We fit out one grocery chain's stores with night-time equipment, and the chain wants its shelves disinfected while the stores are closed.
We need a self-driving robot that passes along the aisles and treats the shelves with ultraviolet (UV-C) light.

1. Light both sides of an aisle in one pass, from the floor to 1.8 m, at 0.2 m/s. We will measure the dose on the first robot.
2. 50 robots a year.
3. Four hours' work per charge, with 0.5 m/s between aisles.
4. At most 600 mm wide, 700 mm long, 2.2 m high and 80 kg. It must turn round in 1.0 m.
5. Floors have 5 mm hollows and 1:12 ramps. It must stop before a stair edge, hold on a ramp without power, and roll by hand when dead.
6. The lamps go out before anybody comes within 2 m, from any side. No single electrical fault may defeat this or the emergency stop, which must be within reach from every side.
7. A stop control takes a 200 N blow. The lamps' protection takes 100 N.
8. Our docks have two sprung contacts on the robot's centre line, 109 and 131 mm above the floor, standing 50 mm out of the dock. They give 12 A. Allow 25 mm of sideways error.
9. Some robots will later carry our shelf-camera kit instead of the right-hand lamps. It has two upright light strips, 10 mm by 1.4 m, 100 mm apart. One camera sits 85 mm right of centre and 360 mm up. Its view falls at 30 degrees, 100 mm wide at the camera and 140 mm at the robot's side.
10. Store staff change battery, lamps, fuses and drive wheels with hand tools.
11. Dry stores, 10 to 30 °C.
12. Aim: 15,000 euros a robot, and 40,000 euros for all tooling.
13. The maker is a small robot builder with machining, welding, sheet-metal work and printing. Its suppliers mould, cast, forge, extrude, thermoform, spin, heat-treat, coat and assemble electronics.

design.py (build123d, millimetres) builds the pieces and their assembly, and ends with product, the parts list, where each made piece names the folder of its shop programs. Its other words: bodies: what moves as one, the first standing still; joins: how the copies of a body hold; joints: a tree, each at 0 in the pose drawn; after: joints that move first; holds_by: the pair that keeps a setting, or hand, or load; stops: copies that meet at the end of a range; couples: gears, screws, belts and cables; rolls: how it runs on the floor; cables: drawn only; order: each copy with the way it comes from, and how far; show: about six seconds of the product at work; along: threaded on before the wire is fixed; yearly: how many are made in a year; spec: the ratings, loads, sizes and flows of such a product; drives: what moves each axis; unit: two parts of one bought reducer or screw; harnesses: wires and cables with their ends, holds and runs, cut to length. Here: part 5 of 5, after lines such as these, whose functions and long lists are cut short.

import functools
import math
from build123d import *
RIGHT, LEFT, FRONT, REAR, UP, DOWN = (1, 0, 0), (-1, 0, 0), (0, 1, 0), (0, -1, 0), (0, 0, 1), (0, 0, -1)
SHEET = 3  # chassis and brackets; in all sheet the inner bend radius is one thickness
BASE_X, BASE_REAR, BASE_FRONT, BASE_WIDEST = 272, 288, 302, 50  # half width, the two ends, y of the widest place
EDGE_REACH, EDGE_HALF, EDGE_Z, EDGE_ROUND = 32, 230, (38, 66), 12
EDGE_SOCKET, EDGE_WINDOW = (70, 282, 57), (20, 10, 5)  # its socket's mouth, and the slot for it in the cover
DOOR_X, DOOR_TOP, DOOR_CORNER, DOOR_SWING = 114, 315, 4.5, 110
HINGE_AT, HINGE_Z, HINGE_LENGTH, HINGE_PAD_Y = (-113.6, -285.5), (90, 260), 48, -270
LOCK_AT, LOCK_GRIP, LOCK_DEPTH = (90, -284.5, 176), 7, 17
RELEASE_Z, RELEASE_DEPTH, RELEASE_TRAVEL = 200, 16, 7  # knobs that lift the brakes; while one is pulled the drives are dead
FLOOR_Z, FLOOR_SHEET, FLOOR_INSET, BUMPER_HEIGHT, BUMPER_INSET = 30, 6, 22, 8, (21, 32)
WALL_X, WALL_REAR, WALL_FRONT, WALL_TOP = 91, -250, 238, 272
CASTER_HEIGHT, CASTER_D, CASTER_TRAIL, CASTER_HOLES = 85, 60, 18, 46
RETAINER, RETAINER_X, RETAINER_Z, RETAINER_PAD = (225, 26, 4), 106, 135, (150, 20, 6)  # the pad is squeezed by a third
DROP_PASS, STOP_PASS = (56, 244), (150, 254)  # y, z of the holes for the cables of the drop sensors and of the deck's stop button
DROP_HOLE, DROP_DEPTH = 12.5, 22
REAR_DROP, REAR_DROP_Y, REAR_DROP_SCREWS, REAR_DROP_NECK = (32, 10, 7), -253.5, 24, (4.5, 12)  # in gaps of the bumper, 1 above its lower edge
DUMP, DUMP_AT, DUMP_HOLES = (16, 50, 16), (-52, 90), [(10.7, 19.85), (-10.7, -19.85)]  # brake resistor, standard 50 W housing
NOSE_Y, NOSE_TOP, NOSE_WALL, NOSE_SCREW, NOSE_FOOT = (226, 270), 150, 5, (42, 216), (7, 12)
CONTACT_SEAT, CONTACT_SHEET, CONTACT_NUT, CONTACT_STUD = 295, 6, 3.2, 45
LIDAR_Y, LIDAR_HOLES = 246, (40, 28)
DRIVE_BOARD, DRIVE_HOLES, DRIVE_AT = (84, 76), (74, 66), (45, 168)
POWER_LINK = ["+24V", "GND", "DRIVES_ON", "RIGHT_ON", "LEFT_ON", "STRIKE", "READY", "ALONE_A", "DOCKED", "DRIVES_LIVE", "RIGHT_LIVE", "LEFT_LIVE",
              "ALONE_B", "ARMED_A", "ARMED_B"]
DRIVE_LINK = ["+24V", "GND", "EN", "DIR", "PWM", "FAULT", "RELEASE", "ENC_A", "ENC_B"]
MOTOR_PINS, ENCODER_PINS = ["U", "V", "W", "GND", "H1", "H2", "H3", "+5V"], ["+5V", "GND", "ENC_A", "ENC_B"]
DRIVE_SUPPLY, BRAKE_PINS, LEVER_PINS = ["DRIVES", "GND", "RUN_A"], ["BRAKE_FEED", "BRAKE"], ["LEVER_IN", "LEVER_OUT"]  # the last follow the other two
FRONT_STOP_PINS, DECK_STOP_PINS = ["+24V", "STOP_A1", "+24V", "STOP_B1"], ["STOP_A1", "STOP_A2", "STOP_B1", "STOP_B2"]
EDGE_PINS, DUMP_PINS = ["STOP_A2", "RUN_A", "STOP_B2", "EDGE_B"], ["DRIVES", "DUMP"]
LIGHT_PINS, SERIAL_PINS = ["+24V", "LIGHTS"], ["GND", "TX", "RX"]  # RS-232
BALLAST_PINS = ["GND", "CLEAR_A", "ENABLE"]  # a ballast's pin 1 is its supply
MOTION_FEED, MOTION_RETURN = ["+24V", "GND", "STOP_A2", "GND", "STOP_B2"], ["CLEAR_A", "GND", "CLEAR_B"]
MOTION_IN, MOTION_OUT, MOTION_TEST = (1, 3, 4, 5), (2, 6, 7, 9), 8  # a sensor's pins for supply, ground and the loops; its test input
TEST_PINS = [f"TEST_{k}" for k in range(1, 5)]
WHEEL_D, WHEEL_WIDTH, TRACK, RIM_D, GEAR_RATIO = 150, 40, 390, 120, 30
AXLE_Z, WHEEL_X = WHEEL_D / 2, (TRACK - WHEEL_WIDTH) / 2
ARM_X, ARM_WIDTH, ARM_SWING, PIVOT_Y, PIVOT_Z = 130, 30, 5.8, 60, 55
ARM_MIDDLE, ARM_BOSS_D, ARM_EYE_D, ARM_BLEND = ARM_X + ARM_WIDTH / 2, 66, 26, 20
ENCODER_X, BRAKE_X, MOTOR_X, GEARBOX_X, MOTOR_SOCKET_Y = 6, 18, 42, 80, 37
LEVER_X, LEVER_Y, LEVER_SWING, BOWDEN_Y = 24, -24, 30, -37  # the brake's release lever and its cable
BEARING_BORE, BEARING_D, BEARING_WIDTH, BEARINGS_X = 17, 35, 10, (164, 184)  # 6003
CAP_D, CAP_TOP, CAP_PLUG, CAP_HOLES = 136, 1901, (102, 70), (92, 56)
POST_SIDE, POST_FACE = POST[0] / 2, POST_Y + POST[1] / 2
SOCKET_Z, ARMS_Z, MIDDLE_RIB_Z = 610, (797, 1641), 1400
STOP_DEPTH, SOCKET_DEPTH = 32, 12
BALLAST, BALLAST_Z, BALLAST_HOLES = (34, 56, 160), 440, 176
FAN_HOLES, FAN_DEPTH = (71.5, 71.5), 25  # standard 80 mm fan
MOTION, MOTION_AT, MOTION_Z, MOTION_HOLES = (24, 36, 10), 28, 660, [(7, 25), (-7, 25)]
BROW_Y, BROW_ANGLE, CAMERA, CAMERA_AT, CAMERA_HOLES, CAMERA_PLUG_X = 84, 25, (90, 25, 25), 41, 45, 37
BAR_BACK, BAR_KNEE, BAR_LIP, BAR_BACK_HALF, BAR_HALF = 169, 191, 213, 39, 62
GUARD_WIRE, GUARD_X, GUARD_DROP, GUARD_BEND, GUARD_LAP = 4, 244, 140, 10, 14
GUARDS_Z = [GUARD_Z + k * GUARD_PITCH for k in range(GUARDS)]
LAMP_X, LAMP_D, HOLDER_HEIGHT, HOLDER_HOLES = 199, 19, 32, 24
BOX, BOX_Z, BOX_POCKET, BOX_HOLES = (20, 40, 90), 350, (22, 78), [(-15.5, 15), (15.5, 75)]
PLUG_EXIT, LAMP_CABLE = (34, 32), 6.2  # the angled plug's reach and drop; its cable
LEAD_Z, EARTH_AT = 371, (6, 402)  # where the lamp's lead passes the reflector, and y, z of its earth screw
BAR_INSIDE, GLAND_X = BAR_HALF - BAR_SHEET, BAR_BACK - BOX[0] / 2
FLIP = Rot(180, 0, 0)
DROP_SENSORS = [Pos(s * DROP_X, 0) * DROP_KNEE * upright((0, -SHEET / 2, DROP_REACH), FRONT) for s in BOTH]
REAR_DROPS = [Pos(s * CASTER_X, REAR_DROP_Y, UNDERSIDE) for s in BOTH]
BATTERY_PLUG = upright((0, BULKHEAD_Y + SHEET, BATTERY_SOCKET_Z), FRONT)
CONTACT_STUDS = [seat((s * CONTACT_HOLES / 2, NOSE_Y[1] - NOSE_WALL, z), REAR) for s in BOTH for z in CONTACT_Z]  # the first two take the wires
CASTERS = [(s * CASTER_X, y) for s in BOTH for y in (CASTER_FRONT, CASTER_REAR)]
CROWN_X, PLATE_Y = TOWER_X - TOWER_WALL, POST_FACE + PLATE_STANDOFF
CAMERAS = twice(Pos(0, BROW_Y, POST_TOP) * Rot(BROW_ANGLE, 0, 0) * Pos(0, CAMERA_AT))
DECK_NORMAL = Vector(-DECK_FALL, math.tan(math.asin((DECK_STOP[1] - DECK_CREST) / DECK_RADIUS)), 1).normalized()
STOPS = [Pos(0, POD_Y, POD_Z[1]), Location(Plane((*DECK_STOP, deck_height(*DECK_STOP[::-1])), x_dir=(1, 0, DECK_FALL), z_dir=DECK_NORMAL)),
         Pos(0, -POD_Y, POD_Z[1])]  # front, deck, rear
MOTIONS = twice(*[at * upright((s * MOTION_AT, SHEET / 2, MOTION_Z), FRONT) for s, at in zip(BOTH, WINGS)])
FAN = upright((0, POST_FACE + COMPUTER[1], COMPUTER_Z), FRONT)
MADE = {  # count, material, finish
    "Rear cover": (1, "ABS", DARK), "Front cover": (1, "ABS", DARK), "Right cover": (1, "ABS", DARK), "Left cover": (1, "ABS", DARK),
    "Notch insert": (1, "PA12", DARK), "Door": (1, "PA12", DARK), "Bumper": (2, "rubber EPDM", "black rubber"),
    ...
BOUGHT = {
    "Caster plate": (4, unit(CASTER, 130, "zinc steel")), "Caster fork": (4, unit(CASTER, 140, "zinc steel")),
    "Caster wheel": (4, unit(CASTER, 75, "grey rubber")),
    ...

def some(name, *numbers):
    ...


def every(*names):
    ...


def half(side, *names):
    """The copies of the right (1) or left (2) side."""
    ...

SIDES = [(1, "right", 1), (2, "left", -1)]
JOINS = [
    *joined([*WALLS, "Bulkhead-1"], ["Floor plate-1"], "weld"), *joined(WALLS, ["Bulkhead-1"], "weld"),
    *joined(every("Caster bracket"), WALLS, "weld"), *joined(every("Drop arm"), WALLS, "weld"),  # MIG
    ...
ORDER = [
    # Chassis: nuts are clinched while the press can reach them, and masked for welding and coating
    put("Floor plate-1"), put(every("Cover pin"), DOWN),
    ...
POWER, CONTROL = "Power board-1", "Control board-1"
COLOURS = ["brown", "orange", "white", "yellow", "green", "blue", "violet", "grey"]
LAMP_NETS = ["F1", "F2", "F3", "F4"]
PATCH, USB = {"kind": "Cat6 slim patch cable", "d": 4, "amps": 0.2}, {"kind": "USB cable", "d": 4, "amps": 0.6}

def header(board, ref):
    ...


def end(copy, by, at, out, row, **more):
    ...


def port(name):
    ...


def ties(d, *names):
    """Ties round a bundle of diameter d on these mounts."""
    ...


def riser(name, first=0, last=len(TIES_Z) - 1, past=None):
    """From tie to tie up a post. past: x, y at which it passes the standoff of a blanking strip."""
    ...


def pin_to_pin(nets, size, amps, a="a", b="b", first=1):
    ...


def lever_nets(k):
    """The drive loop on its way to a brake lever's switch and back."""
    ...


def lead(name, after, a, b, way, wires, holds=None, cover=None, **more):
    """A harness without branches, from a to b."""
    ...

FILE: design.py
def side_harnesses(k, side, s):
    drive, name, letter = f"Drive board-{k}", side.capitalize(), side[0].upper()
    way = lambda *stops: [(s * stop[0], *stop[1:]) if isinstance(stop, tuple) else stop for stop in stops]

    def to_motor(text, ref, piece, by, x, length, wires):
        return lead(f"{name} {text}", "Board screw-18", header(drive, ref), end(f"{piece}-{k}", by, (s * x, MOTOR_SOCKET_Y, AXLE_Z), FRONT, UP),
                    way(length, (x, 40, DRIVE_AT[1]), (x, 95, 120), (x, 70, AXLE_Z + 2)), wires, cover="braid")

    def drop_lead(where, piece, at, ref, *stops):
        return lead(f"{name} {where} drop sensor", "Nose screw-2", {**header(CONTROL, ref), "fitted_in_place": where == "rear"},
                    end(f"{piece}-{k}", "lead", at.position, at.z_axis.direction, RIGHT), way(*stops),
                    pin_to_pin(["+5V", "GND", f"{where.upper()}_{letter}"], "AWG26", 0.03), ties(3, *stops), "sleeve")

    ballast_x, (reach, drop) = POST_SIDE + SHEET + BALLAST[0] / 2, PLUG_EXIT
    return [
        to_motor("motor", "J2", "Motor stator", "Micro-Fit 2x4", (MOTOR_X + GEARBOX_X) / 2, 225,
                 pin_to_pin(MOTOR_PINS[:3], "AWG20 flex", 3.5) + pin_to_pin(MOTOR_PINS[3:], "AWG26 flex", 0.02, first=4)),
        to_motor("brake", "J4", "Motor brake", "JST XH 4", (BRAKE_X + MOTOR_X) / 2, 240, pin_to_pin(BRAKE_PINS + LEVER_PINS, "AWG24 flex", 0.25)),
        to_motor("encoder", "J5", "Motor encoder", "JST PH 4", (ENCODER_X + BRAKE_X) / 2, 240, pin_to_pin(ENCODER_PINS, "AWG26 flex", 0.05)),
        lead(f"{name} drive supply", "Nose screw-2", header(POWER, f"J{2 + k}"), header(drive, "J1"),
             way(120, (74, 100, 258), f"inner{k}", 115, (80, -2, 225), (80, -4, 175)),
             pin_to_pin(DRIVE_SUPPLY[:2], "AWG16", 3.75) + pin_to_pin(DRIVE_SUPPLY[2:] + lever_nets(k), "AWG22", 0.3, first=3),
             ties(6, f"inner{k}")),
        lead(f"{name} drive signals", "Nose screw-2", header(CONTROL, f"J{1 + k}"), header(drive, "J3"),
             way(140, (43, 16, 245), (43, -3, 220), (43, -8, 176)),
             pin_to_pin(DRIVE_LINK[:2] + [f"{net}_{letter}>{net}" for net in DRIVE_LINK[2:]], "AWG26", 0.03), cover="braid"),
        drop_lead("front", "Drop sensor", DROP_SENSORS[k - 1] * Pos(0, 0, -DROP_DEPTH) * FLIP, f"J{3 + k}",
                  150, (70, 58, 244), (100, 58, 244), (108, 85, 240), f"front{k}", 150, (130, 180, 220), (176, 205, 194)),
        drop_lead("rear", "Rear drop sensor", REAR_DROPS[k - 1] * Pos(0, 0, REAR_DROP_NECK[1]), f"J{5 + 2 * k}",
                  140, (70, 54, 244), (100, 54, 244), (108, 25, 240), f"middle{k}", 88, f"aft{k}", 135, (102, -155, 185), f"rear{k}",
                  115, (120, -232, 150), (158, -242, 143), f"heel{k}", 80),
        lead(f"{name} ballast supply", "Deck screw-6", header(POWER, f"J{4 + k}"),
             end(f"Ballast-{k}", "lead", (s * (ballast_x + 8), 0, BALLAST_Z - BALLAST[2] / 2), DOWN, FRONT),
             way(88, f"deck{k}", 122), pin_to_pin([side.upper(), BALLAST_PINS[0]], "AWG16", 6.3) + pin_to_pin(BALLAST_PINS[1:], "AWG22", 0.01, first=3),
             ties(6, f"deck{k}")),
        lead(f"{name} ballast output", "Panel nut-2", end(f"Ballast-{k}", "lead", (s * (ballast_x - 6), 0, BALLAST_Z + BALLAST[2] / 2), UP, FRONT),
             end(f"Lamp socket-{k}", "solder", (s * (CROWN_X - SOCKET_DEPTH), 0, SOCKET_Z), (-s, 0, 0), FRONT, pitch=4), way(105, (42, 0, 590)),
             pin_to_pin(LAMP_NETS, "AWG22 600 V", 0.8) + [["PE", "a.5", "b.5", "0.5 mm2 green-yellow"]]),
        {"name": f"{name} lamp cable", "after": f"Gland-{k}",  # on the bench, through the open junction box
         "ends": {"plug": end(f"Lamp socket-{k}", "M17 5", (s * (CROWN_X + reach), 0, SOCKET_Z - drop), DOWN, FRONT, drawn=f"Lamp plug-{k}",
                              fitted_in_place=True, after=f"Lamp plug-{k}"),
                  "strip": {"by": "strip", "at": (s * GLAND_X, 0, BOX_Z + 68), "along": DOWN},
                  "lamp": end(f"Lamp holder-{k}", "spring", (s * (LAMP_X - 11), 0, LEAD_Z - 4), (-s, 0, 0), FRONT, pitch=2),
                  "earth": end(f"Earth screw-{k}", "ring M3", (s * BAR_BACK, s * EARTH_AT[0], EARTH_AT[1]), DOWN, (-s, 0, 0))},
         "holds": {"gland": {"by": f"Gland-{k}", "at": (s * GLAND_X, 0, BOX_Z + BOX[2] + 7), "along": DOWN}},
         "runs": [way("plug", 145, (138, 0, 520), "gland", 29, "strip", 80, (160, 0, LEAD_Z + 4), "lamp"),
                  way("strip", 55, (155, s * 7, 395), (161, s * 7, 383), "earth")],
         "cables": [{"kind": "5x0.5 PTFE cable 600 V", "d": LAMP_CABLE, "from": "plug", "to": "strip",
                     "cores": [[net, str(n), str(n), COLOURS[n - 1], 0.8] for n, net in enumerate(LAMP_NETS, 1)]
                     + [["PE", "5", "5", "green-yellow", 0]]}],
         "wires": [[net, f"strip.{n}", f"lamp.{n}", f"0.5 mm2 PTFE {COLOURS[n - 1]}", 0.8] for n, net in enumerate(LAMP_NETS, 1)]
         + [["PE", "strip.5", "earth.1", "0.5 mm2 green-yellow"]]},
    ]


def light_link(number, a, b, way, holds=None):
    return lead(f"Lights {number}", "Post head screw-4", *(header(f"Light board-{k}", ref) for k, ref in (a, b)), way,
                pin_to_pin(LIGHT_PINS, "AWG26", 0.1), holds, "twisted")


def stop_end(k):
    at = STOPS[k - 1] * Pos(0, 0, -STOP_DEPTH)
    return end(f"Stop button-{k}", "JST XH 4", at.position, -at.z_axis.direction, at.x_axis.direction, keyed=f"label S{k}")


def stop_wires():
    """Each loop goes to the front stop button, on to the rear one, and back to the power board."""
    return [wire for k, between, onward, back in ((1, "STOP_A0", "white", "orange"), (3, "STOP_B0", "blue", "yellow"))
            for wire in ([FRONT_STOP_PINS[k - 1], f"a.{k}", f"b.{k}", "AWG24 red", 0.6],
                         [between, f"b.{k + 1}", f"c.{k}", f"AWG24 {onward}", 0.6],
                         [FRONT_STOP_PINS[k], f"a.{k + 1}", f"c.{k + 1}", f"AWG24 {back}", 0.6])]


def motion_end(k):
    at = MOTIONS[k - 1] * Pos(0, -MOTION[1] / 2, MOTION[2] / 2)
    return end(f"Motion sensor-{k}", "JST PH 9", at.position, DOWN, at.x_axis.direction, keyed=f"label M{k}")


def motion_wires():
    """Supply and both lamp loops pass from sensor to sensor; each sensor has a test wire of its own."""
    colours = ["red", "black", "white", "yellow"]
    wires = [[MOTION_FEED[a - 1], f"c.{a}", f"m1.{b}", f"AWG26 {colour}", 0.16] for a, b, colour in zip((1, 2, 3, 5), MOTION_IN, colours)]
    for k in (1, 2, 3):
        wires += [[net, f"m{k}.{a}", f"m{k + 1}.{b}", f"AWG26 {colour}", 0.12]
                  for net, a, b, colour in zip(("+24V", "GND", f"CLEAR_A{k}", f"CLEAR_B{k}"), MOTION_OUT, MOTION_IN, colours)]
    wires += [[MOTION_RETURN[b - 1], f"m4.{a}", f"d.{b}", f"AWG26 {colour}", 0.04] for a, b, colour in zip(MOTION_OUT[2:], (1, 3), colours[2:])]
    return wires + [[net, f"a.{len(LIGHT_PINS) + k}", f"m{k}.{MOTION_TEST}", f"AWG26 {COLOURS[3 + k]}", 0.01] for k, net in enumerate(TEST_PINS, 1)]


def camera_end(k):
    at = CAMERAS[k - 1] * Pos(CAMERA_PLUG_X, 0)
    return end(f"Depth camera-{k}", "USB-C", at.position, at.z_axis.direction, at.y_axis.direction)


HARNESSES = [
    *(harness for side in SIDES for harness in side_harnesses(*side)),
    lead("Battery", "Nose screw-2", end("Battery-1", "XT60", (BATTERY_PLUG * Pos(0, 0, 11)).position, FRONT, RIGHT, drawn="Battery plug-1"),
         header(POWER, "J1"), [166, (0, 50, 250), (2, 98, 259)], pin_to_pin(["GND", "VBAT"], "AWG12 silicone", 22)),
    {"name": "Charging", "after": "Nose screw-2",
     "ends": {"a": header(POWER, "J2"),
              **{name: end(f"Contact stud-{k}", "ring M4", (at * Pos(0, 0, CONTACT_NUT)).position, LEFT, REAR)
                 for k, name, at in zip((1, 2), ("plus", "minus"), CONTACT_STUDS)}},
     "holds": {"fork": {"at": (-4, 236, 120), "along": FRONT}, **ties(6, "tray")},
     "runs": [["a", 115, (38, 203, 256), (40, 220, 230), (39, 214, 199), "tray", 135, (30, 175, 165), (2, 205, 123), "fork", 38, "plus"],
              ["fork", 38, "minus"]],
     "wires": [["CHARGE", "a.2", "plus.1", "AWG14 silicone red", 12], ["GND", "a.1", "minus.1", "AWG14 silicone black", 12]]},
    lead("Link", "Nose screw-2", header(POWER, "J11"), header(CONTROL, "J1"), [60, (-32, 93, 245)], pin_to_pin(POWER_LINK, "AWG26", 0.3)),
    lead("Safety edge", "Nose screw-2", header(POWER, "J12"), end("Safety edge-1", "JST PH 4", EDGE_SOCKET, REAR, RIGHT),
         [70, (78, 160, 250), "edge0", 147, (83, 220, 215), "edge1", 143, (76, 216, 70), (70, 245, 60)], pin_to_pin(EDGE_PINS, "AWG24", 0.6),
         ties(4, "edge0", "edge1"), "sleeve"),
    lead("Brake resistor", "Nose screw-2", header(POWER, "J14"),
         end("Brake resistor-1", "lead", (DUMP_AT[0], DUMP_AT[1] + DUMP[1] / 2, FLOOR_Z + DUMP[2] / 2), FRONT, RIGHT),
         [110, (-54, 205, 250), (-52, 220, 228), (-52, 214, 199), "dump1", 120, (-62, 168, 185), (-80, 152, 145), "dump0", 105, (-72, 148, 60)],
         pin_to_pin(DUMP_PINS, "AWG18 silicone", 4.6), ties(4, "dump0", "dump1")),
    lead("Fan", "Fan screw-4", port("fan"), end("Fan-1", "lead", (FAN * Pos(28, -40, FAN_DEPTH / 2)).position, DOWN, RIGHT),
         [90, (-45, 112, 425)], pin_to_pin(["+24V", "GND"], "AWG26", 0.1), cover="twisted"),
    lead("Deck stop", "Nose screw-2", header(POWER, "J10"), {**stop_end(2), "fitted_in_place": True, "after": "Panel nut-4"},
         [200, (-78, *STOP_PASS), (-104, *STOP_PASS), (-135, 138, 230), (-172, 128, 222)], pin_to_pin(DECK_STOP_PINS, "AWG24", 0.6), cover="sleeve"),
    lead("Computer supply", "Deck screw-6", header(POWER, "J7"), port("power"), [135, (25, 108, 288), "power", 99],
         pin_to_pin(["COMPUTER", "GND"], "AWG18", 1.8), ties(5, "power"), "twisted"),
    lead("Serial", "Deck screw-6", header(CONTROL, "J8"), port("serial"), [143, (18, 98, 260), (12, 97, 290), "serial", 109],
         [["GND", "a.1", "b.1", "AWG26 black", 0.01], ["TX>RX", "a.2", "b.3", "AWG26 orange", 0.01], ["RX>TX", "a.3", "b.2", "AWG26 white", 0.01]],
         ties(2.4, "serial"), "twisted"),
    lead("Base lidar", "Deck screw-6", end("Base lidar-1", "lead", (-25, LIDAR_Y - 12, NOSE_TOP + 15), LEFT, FRONT), port("lidar"),
         [140, (-58, 228, 180), (-74, 214, 228), "lidar0", 160, (-55, 140, 272), (-22, 118, 296), "lidar1", 105], [], ties(4, "lidar0", "lidar1"),
         cables=[{**PATCH, "from": "a", "to": "b"}]),
    {"name": "Right riser", "after": "Deck screw-6",
     "ends": {"a": header(CONTROL, "J6"), "b": header("Light board-1", "J1"), "c": header(POWER, "J8"), "d": header(POWER, "J13"),
              **{f"m{k}": motion_end(k) for k in range(1, 5)}},
     "holds": {"fork": {"at": (43, 102, 278), "along": UP}, "spur": {"at": (44, 52, 560), "along": UP}, "branch": {"at": (54, 50, 625), "along": UP},
               "front": {"at": (48, 126, 600), "along": LEFT}, "rear": {"at": (12, -100, 615), "along": REAR}, **ties(4, "low1", "high1", "motion")},
     "runs": [["a", 65, "fork", 123, (43, 90, 315), "low1", 146, "high1", 38, "spur", 67, "branch", 150, (70, 66, 730), "b"],
              ["c", 65, "fork"], ["d", 65, "fork"],
              ["spur", 120, (68, 72, 595), (70, 108, 600), "front", 45, "m1"], ["front", 115, (-20, 126, 605), "m2"],
              ["branch", 125, (48, 20, 660), "motion", 80, (32, -78, 645), "rear", 70, "m3"], ["rear", 50, "m4"]],
     "wires": pin_to_pin(LIGHT_PINS, "AWG26", 0.12) + motion_wires()},
    {"name": "Left riser", "after": "Deck screw-6",
     "ends": {"a": header(POWER, "J9"), "b": stop_end(1), "c": stop_end(3), "port": port("puck"),
              "puck": end("Lidar puck-1", "RJ45", (0, 0, CAP_TOP), DOWN, RIGHT)},
     "holds": {"branch": {"at": (-43, 52, 670), "along": UP}, "spur": {"at": (-40, 50, 750), "along": UP},
               **ties(4, "low2", "high2", "pod", "stop", "pod2"), **ties(5, "lan0"), **ties(4, *riser("lan", 1), "neck")},
     "runs": [["a", 178, (-38, 108, 285), (-42, 90, 322), "low2", 146, "high2", 148, "branch", 36, "lan0", 46, "spur", 96, *riser("lan", 1),
               95, (-36, 28, 1718), "neck", 137, (0, 12, 1790), "puck"],
              ["port", 100, "branch"], ["spur", 75, (-38, 58, 790), "pod", 112, (-27, 112, 790), (-6, 132, 790), "b"],
              ["branch", 142, (-43, 17, 705), (-42, -15, 705), "stop", 87, (-42, -60, 788), "pod2", 112, (-27, -112, 790), (-6, -132, 790), "c"]],
     "wires": stop_wires(),
     "cables": [{**PATCH, "from": "port", "to": "puck"}]},
    {"name": "Cameras", "after": "Post head screw-4", "ends": {"a": port("front"), "b": camera_end(1), "c": port("rear"), "d": camera_end(2)},
     "holds": {"fork": {"at": (42, 48, 1800), "along": UP}, **ties(8, *riser("usb")), **ties(4, "head")},
     "runs": [["a", 130, *riser("usb", past=(42, 61)), 112, "fork", 125, (42, 60, 1845), (38, 95, 1850), "b"], ["c", 130, "usb0"],
              ["fork", 135, (26, 30, 1838), (4, -10, 1815), "head", 185, (-4, -88, 1830), (-20, -88, 1872), "d"]],
     "cables": [{**USB, "from": "a", "to": "b"}, {**USB, "from": "c", "to": "d"}]},
    light_link(1, (1, "J2"), (3, "J1"), [170, (-68, 60, 755), (-68, -60, 755)]),
    light_link(2, (3, "J2"), (4, "J2"), [110, (66, -68, 775), *riser("led", 1, past=(39, -60)), 70, (62, -60, 1720)], ties(2, *riser("led", 1))),
    light_link(3, (4, "J1"), (2, "J2"), [170, (-68, -60, 1728), (-68, 60, 1728)]),
    light_link(4, (2, "J1"), (5, "J2"), [150, (68, 68, 1745), (74, 70, 1845)]),
    light_link(5, (5, "J1"), (6, "J2"), [210, (70, -72, 1845), (40, -70, 1825), (-40, -70, 1825), (-70, -72, 1845)]),
]


ON_ARM = ["Swing arm", "Pivot bush", "Gearbox case", "Motor stator", "Motor brake", "Motor encoder", "Motor screw", "Gearbox screw",
          "Bearing housing", "Bearing outer ring", "Outer spacer", "Bearing circlip", "Caster seat", "Seat screw"]
ON_AXLE = ["Gearbox output", "Coupling hub", "Coupling screw", "Coupling disc", "Axle",
           "Bearing inner ring", "Inner spacer", "Wheel key", "Wheel hub", "Tyre", "Wheel cap", "Wheel screw"]


def release_cables(side, s):
    """Sheath and wire from a knob behind the door to its brake's lever."""
    start, inward = (s * RETAINER_X, WALL_REAR + RELEASE_DEPTH, RELEASE_Z), (-s, 0, 0)
    way = [["frame", (s * 116, -100, RELEASE_Z), FRONT], ["frame", (s * 116, BOWDEN_Y, 135), DOWN],
           [f"{side} arm", (s * GEARBOX_X, BOWDEN_Y, AXLE_Z), inward], [f"{side} arm", (s * (MOTOR_X - 2), BOWDEN_Y, AXLE_Z), inward]]
    return [{"d": 5, "finish": "black plastic", "through": [["frame", start, FRONT], *way]},
            {"d": 1.5, "finish": "steel",
             "through": [[f"{side} knob", start, FRONT], *way, [f"{side} lever", (s * (LEVER_X + 1), BOWDEN_Y, AXLE_Z), inward]]}]


product = {
    "name": "Ultraviolet aisle robot",
    "yearly": 50,
    "pieces": {**{name: {"folder": name.lower().replace(" ", "_"), "material": material, "finish": finish}
                  for name, (_, material, finish) in MADE.items()},
               **{name: piece for name, (_, piece) in BOUGHT.items()}},
    "bodies": {
        "frame": [],
        **{f"{side} arm": [*half(k, *ON_ARM), half(k, "Caster plate")[0], *half(k, "Caster screw")[:4]] for k, side, _ in SIDES},
        **{f"{side} wheel": half(k, *ON_AXLE) for k, side, _ in SIDES},
        **{f"{side} rotor": half(k, "Motor rotor", "Gearbox sun") for k, side, _ in SIDES},
        **{f"{side} {body}": half(k, piece) for k, side, _ in SIDES for body, piece in (("knob", "Release knob"), ("lever", "Brake lever"))},
        **{f"caster {part} {k}": [f"Caster {part}-{k}"] for k in range(1, 5) for part in ("fork", "wheel")},
        "door": every("Door", "Door insert", "Door screw", "Hinge door leaf", "Lock body", "Lock nut"),
        "lock": every("Lock plug", "Lock cam", "Lock screw"),
    },
    "joins": JOINS,
    "joints": [
        *(joint for k, side, s in SIDES for joint in (
            {"name": f"{side} suspension", "type": "hinge", "on": "frame", "moves": f"{side} arm", "at": (s * ARM_MIDDLE, PIVOT_Y, PIVOT_Z),
             "axis": LEFT, "range": [-ARM_SWING, ARM_SWING]},
            {"name": f"{side} wheel", "type": "hinge", "on": f"{side} arm", "moves": f"{side} wheel", "at": (s * (BEARINGS_X[1] - 5), 0, AXLE_Z),
             "axis": LEFT},
            {"name": f"{side} rotor", "type": "hinge", "on": f"{side} arm", "moves": f"{side} rotor",
             "at": (s * (MOTOR_X + GEARBOX_X) / 2, 0, AXLE_Z), "axis": LEFT},
            {"name": f"{side} release", "type": "slide", "on": "frame", "moves": f"{side} knob", "at": (s * RETAINER_X, WALL_REAR, RELEASE_Z),
             "axis": REAR, "range": [0, RELEASE_TRAVEL], "after": {"lock": 90, "door": 90}, "holds_by": half(k, "Release bush", "Release knob")},
            {"name": f"{side} lever", "type": "hinge", "on": f"{side} arm", "moves": f"{side} lever", "at": (s * LEVER_X, LEVER_Y, AXLE_Z),
             "axis": (0, 0, s), "range": [0, LEVER_SWING]})),
        *(joint for k, ((x, y), carrier) in enumerate(zip(CASTERS, ("right arm", "frame", "left arm", "frame")), 1) for joint in (
            {"name": f"swivel {k}", "type": "hinge", "on": carrier, "moves": f"caster fork {k}", "at": (x, y, CASTER_HEIGHT - 14), "axis": UP},
            {"name": f"caster {k}", "type": "hinge", "on": f"caster fork {k}", "moves": f"caster wheel {k}",
             "at": (x, y - CASTER_TRAIL, CASTER_D / 2), "axis": LEFT})),
        {"name": "door", "type": "hinge", "on": "frame", "moves": "door", "at": (*HINGE_AT, HINGE_Z[0]), "axis": DOWN, "range": [0, DOOR_SWING],
         "after": {"lock": 90}, "holds_by": "hand"},  # shut, it lies between its buffer and the lock's cam
        {"name": "lock", "type": "hinge", "on": "door", "moves": "lock", "at": LOCK_AT, "axis": REAR, "range": [0, 90],
         "holds_by": ["Lock body-1", "Lock plug-1"]},  # the tumblers hold it once the key is out
    ],
    "stops": [
        *({"joint": f"{side} suspension", "at": angle, "between": [f"Swing arm-{k}", buffer]}
          for k, side, _ in SIDES for angle, buffer in zip((-ARM_SWING, ARM_SWING), some("Buffer", 2 * k - 1, 2 * k))),
        {"joint": "door", "at": 0, "between": ["Door-1", "Buffer-5"]},
        {"joint": "door", "at": DOOR_SWING, "between": ["Hinge door leaf-1", "Hinge frame leaf-1"]},
    ],
    "couples": [couple for k, side, _ in SIDES for couple in (
        {"follows": f"{side} rotor", "drive": f"{side} wheel", "ratio": GEAR_RATIO, "between": half(k, "Gearbox sun", "Gearbox output"), "unit": True},
        {"follows": f"{side} lever", "drive": f"{side} release", "ratio": LEVER_SWING / RELEASE_TRAVEL, "cable": True})],
    "cables": [cable for _, side, s in SIDES for cable in release_cables(side, s)],
    # 384 degrees a second are 0.5 m/s; the motor gives 0.32 N m at 3.5 A, and the gearbox passes 85% of it.
    "drives": [{"joint": f"{side} wheel", "by": half(k, "Motor stator", "Motor rotor"), "rated": 3, "peak": 8, "speed": 384, "brake": True}
               for k, side, _ in SIDES],
    "rolls": {"along": FRONT, "wheels": [*([f"{side} wheel", f"Tyre-{k}"] for k, side, _ in SIDES),
                                         *([f"caster {k}", f"Caster wheel-{k}"] for k in range(1, 5))]},
    "harnesses": HARNESSES,
    "order": ORDER,
    "show": [
        {"move": {"lock": 90}, "seconds": 0.4}, {"move": {"door": 90}, "seconds": 0.8},
        *({"move": {f"{side} release": pull for _, side, _ in SIDES}, "seconds": 0.3} for pull in (RELEASE_TRAVEL, 0)),
        {"move": {"door": 0}, "seconds": 0.8}, {"move": {"lock": 0}, "seconds": 0.4},
        {"light": True, "seconds": 0.6}, {"move": {"roll": 900}, "seconds": 2, "steady": True},
        {"move": {f"swivel {k}": 180 for k in range(1, 5)}, "seconds": 0.6}, {"move": {"roll": 0}, "seconds": 3.6, "steady": True},
    ],
    # The centre of mass lies 380 high and 34 behind the axle. Air comes in round the wheels, rises through the tower and leaves by the vents,
    # about 12 K warmer for the 80 W lost there; the fan on its fins keeps the computer some 20 K above that air.
    "spec": {"size": [2 * BASE_X, BASE_REAR + BASE_FRONT + EDGE_REACH, 1950], "grams": 70000, "volts": 25.6, "watts": 420, "run_hours": 4,
             "loads": [{"on": "Stop button-1", "newtons": 200, "way": DOWN}, {"on": "Stop button-2", "newtons": 200, "way": tuple(-DECK_NORMAL)},
                       {"on": "Stop button-3", "newtons": 200, "way": DOWN},
                       {"on": "Guard-2", "newtons": 100, "way": LEFT, "at": (GUARD_X, 0, GUARDS_Z[1])}]},
}
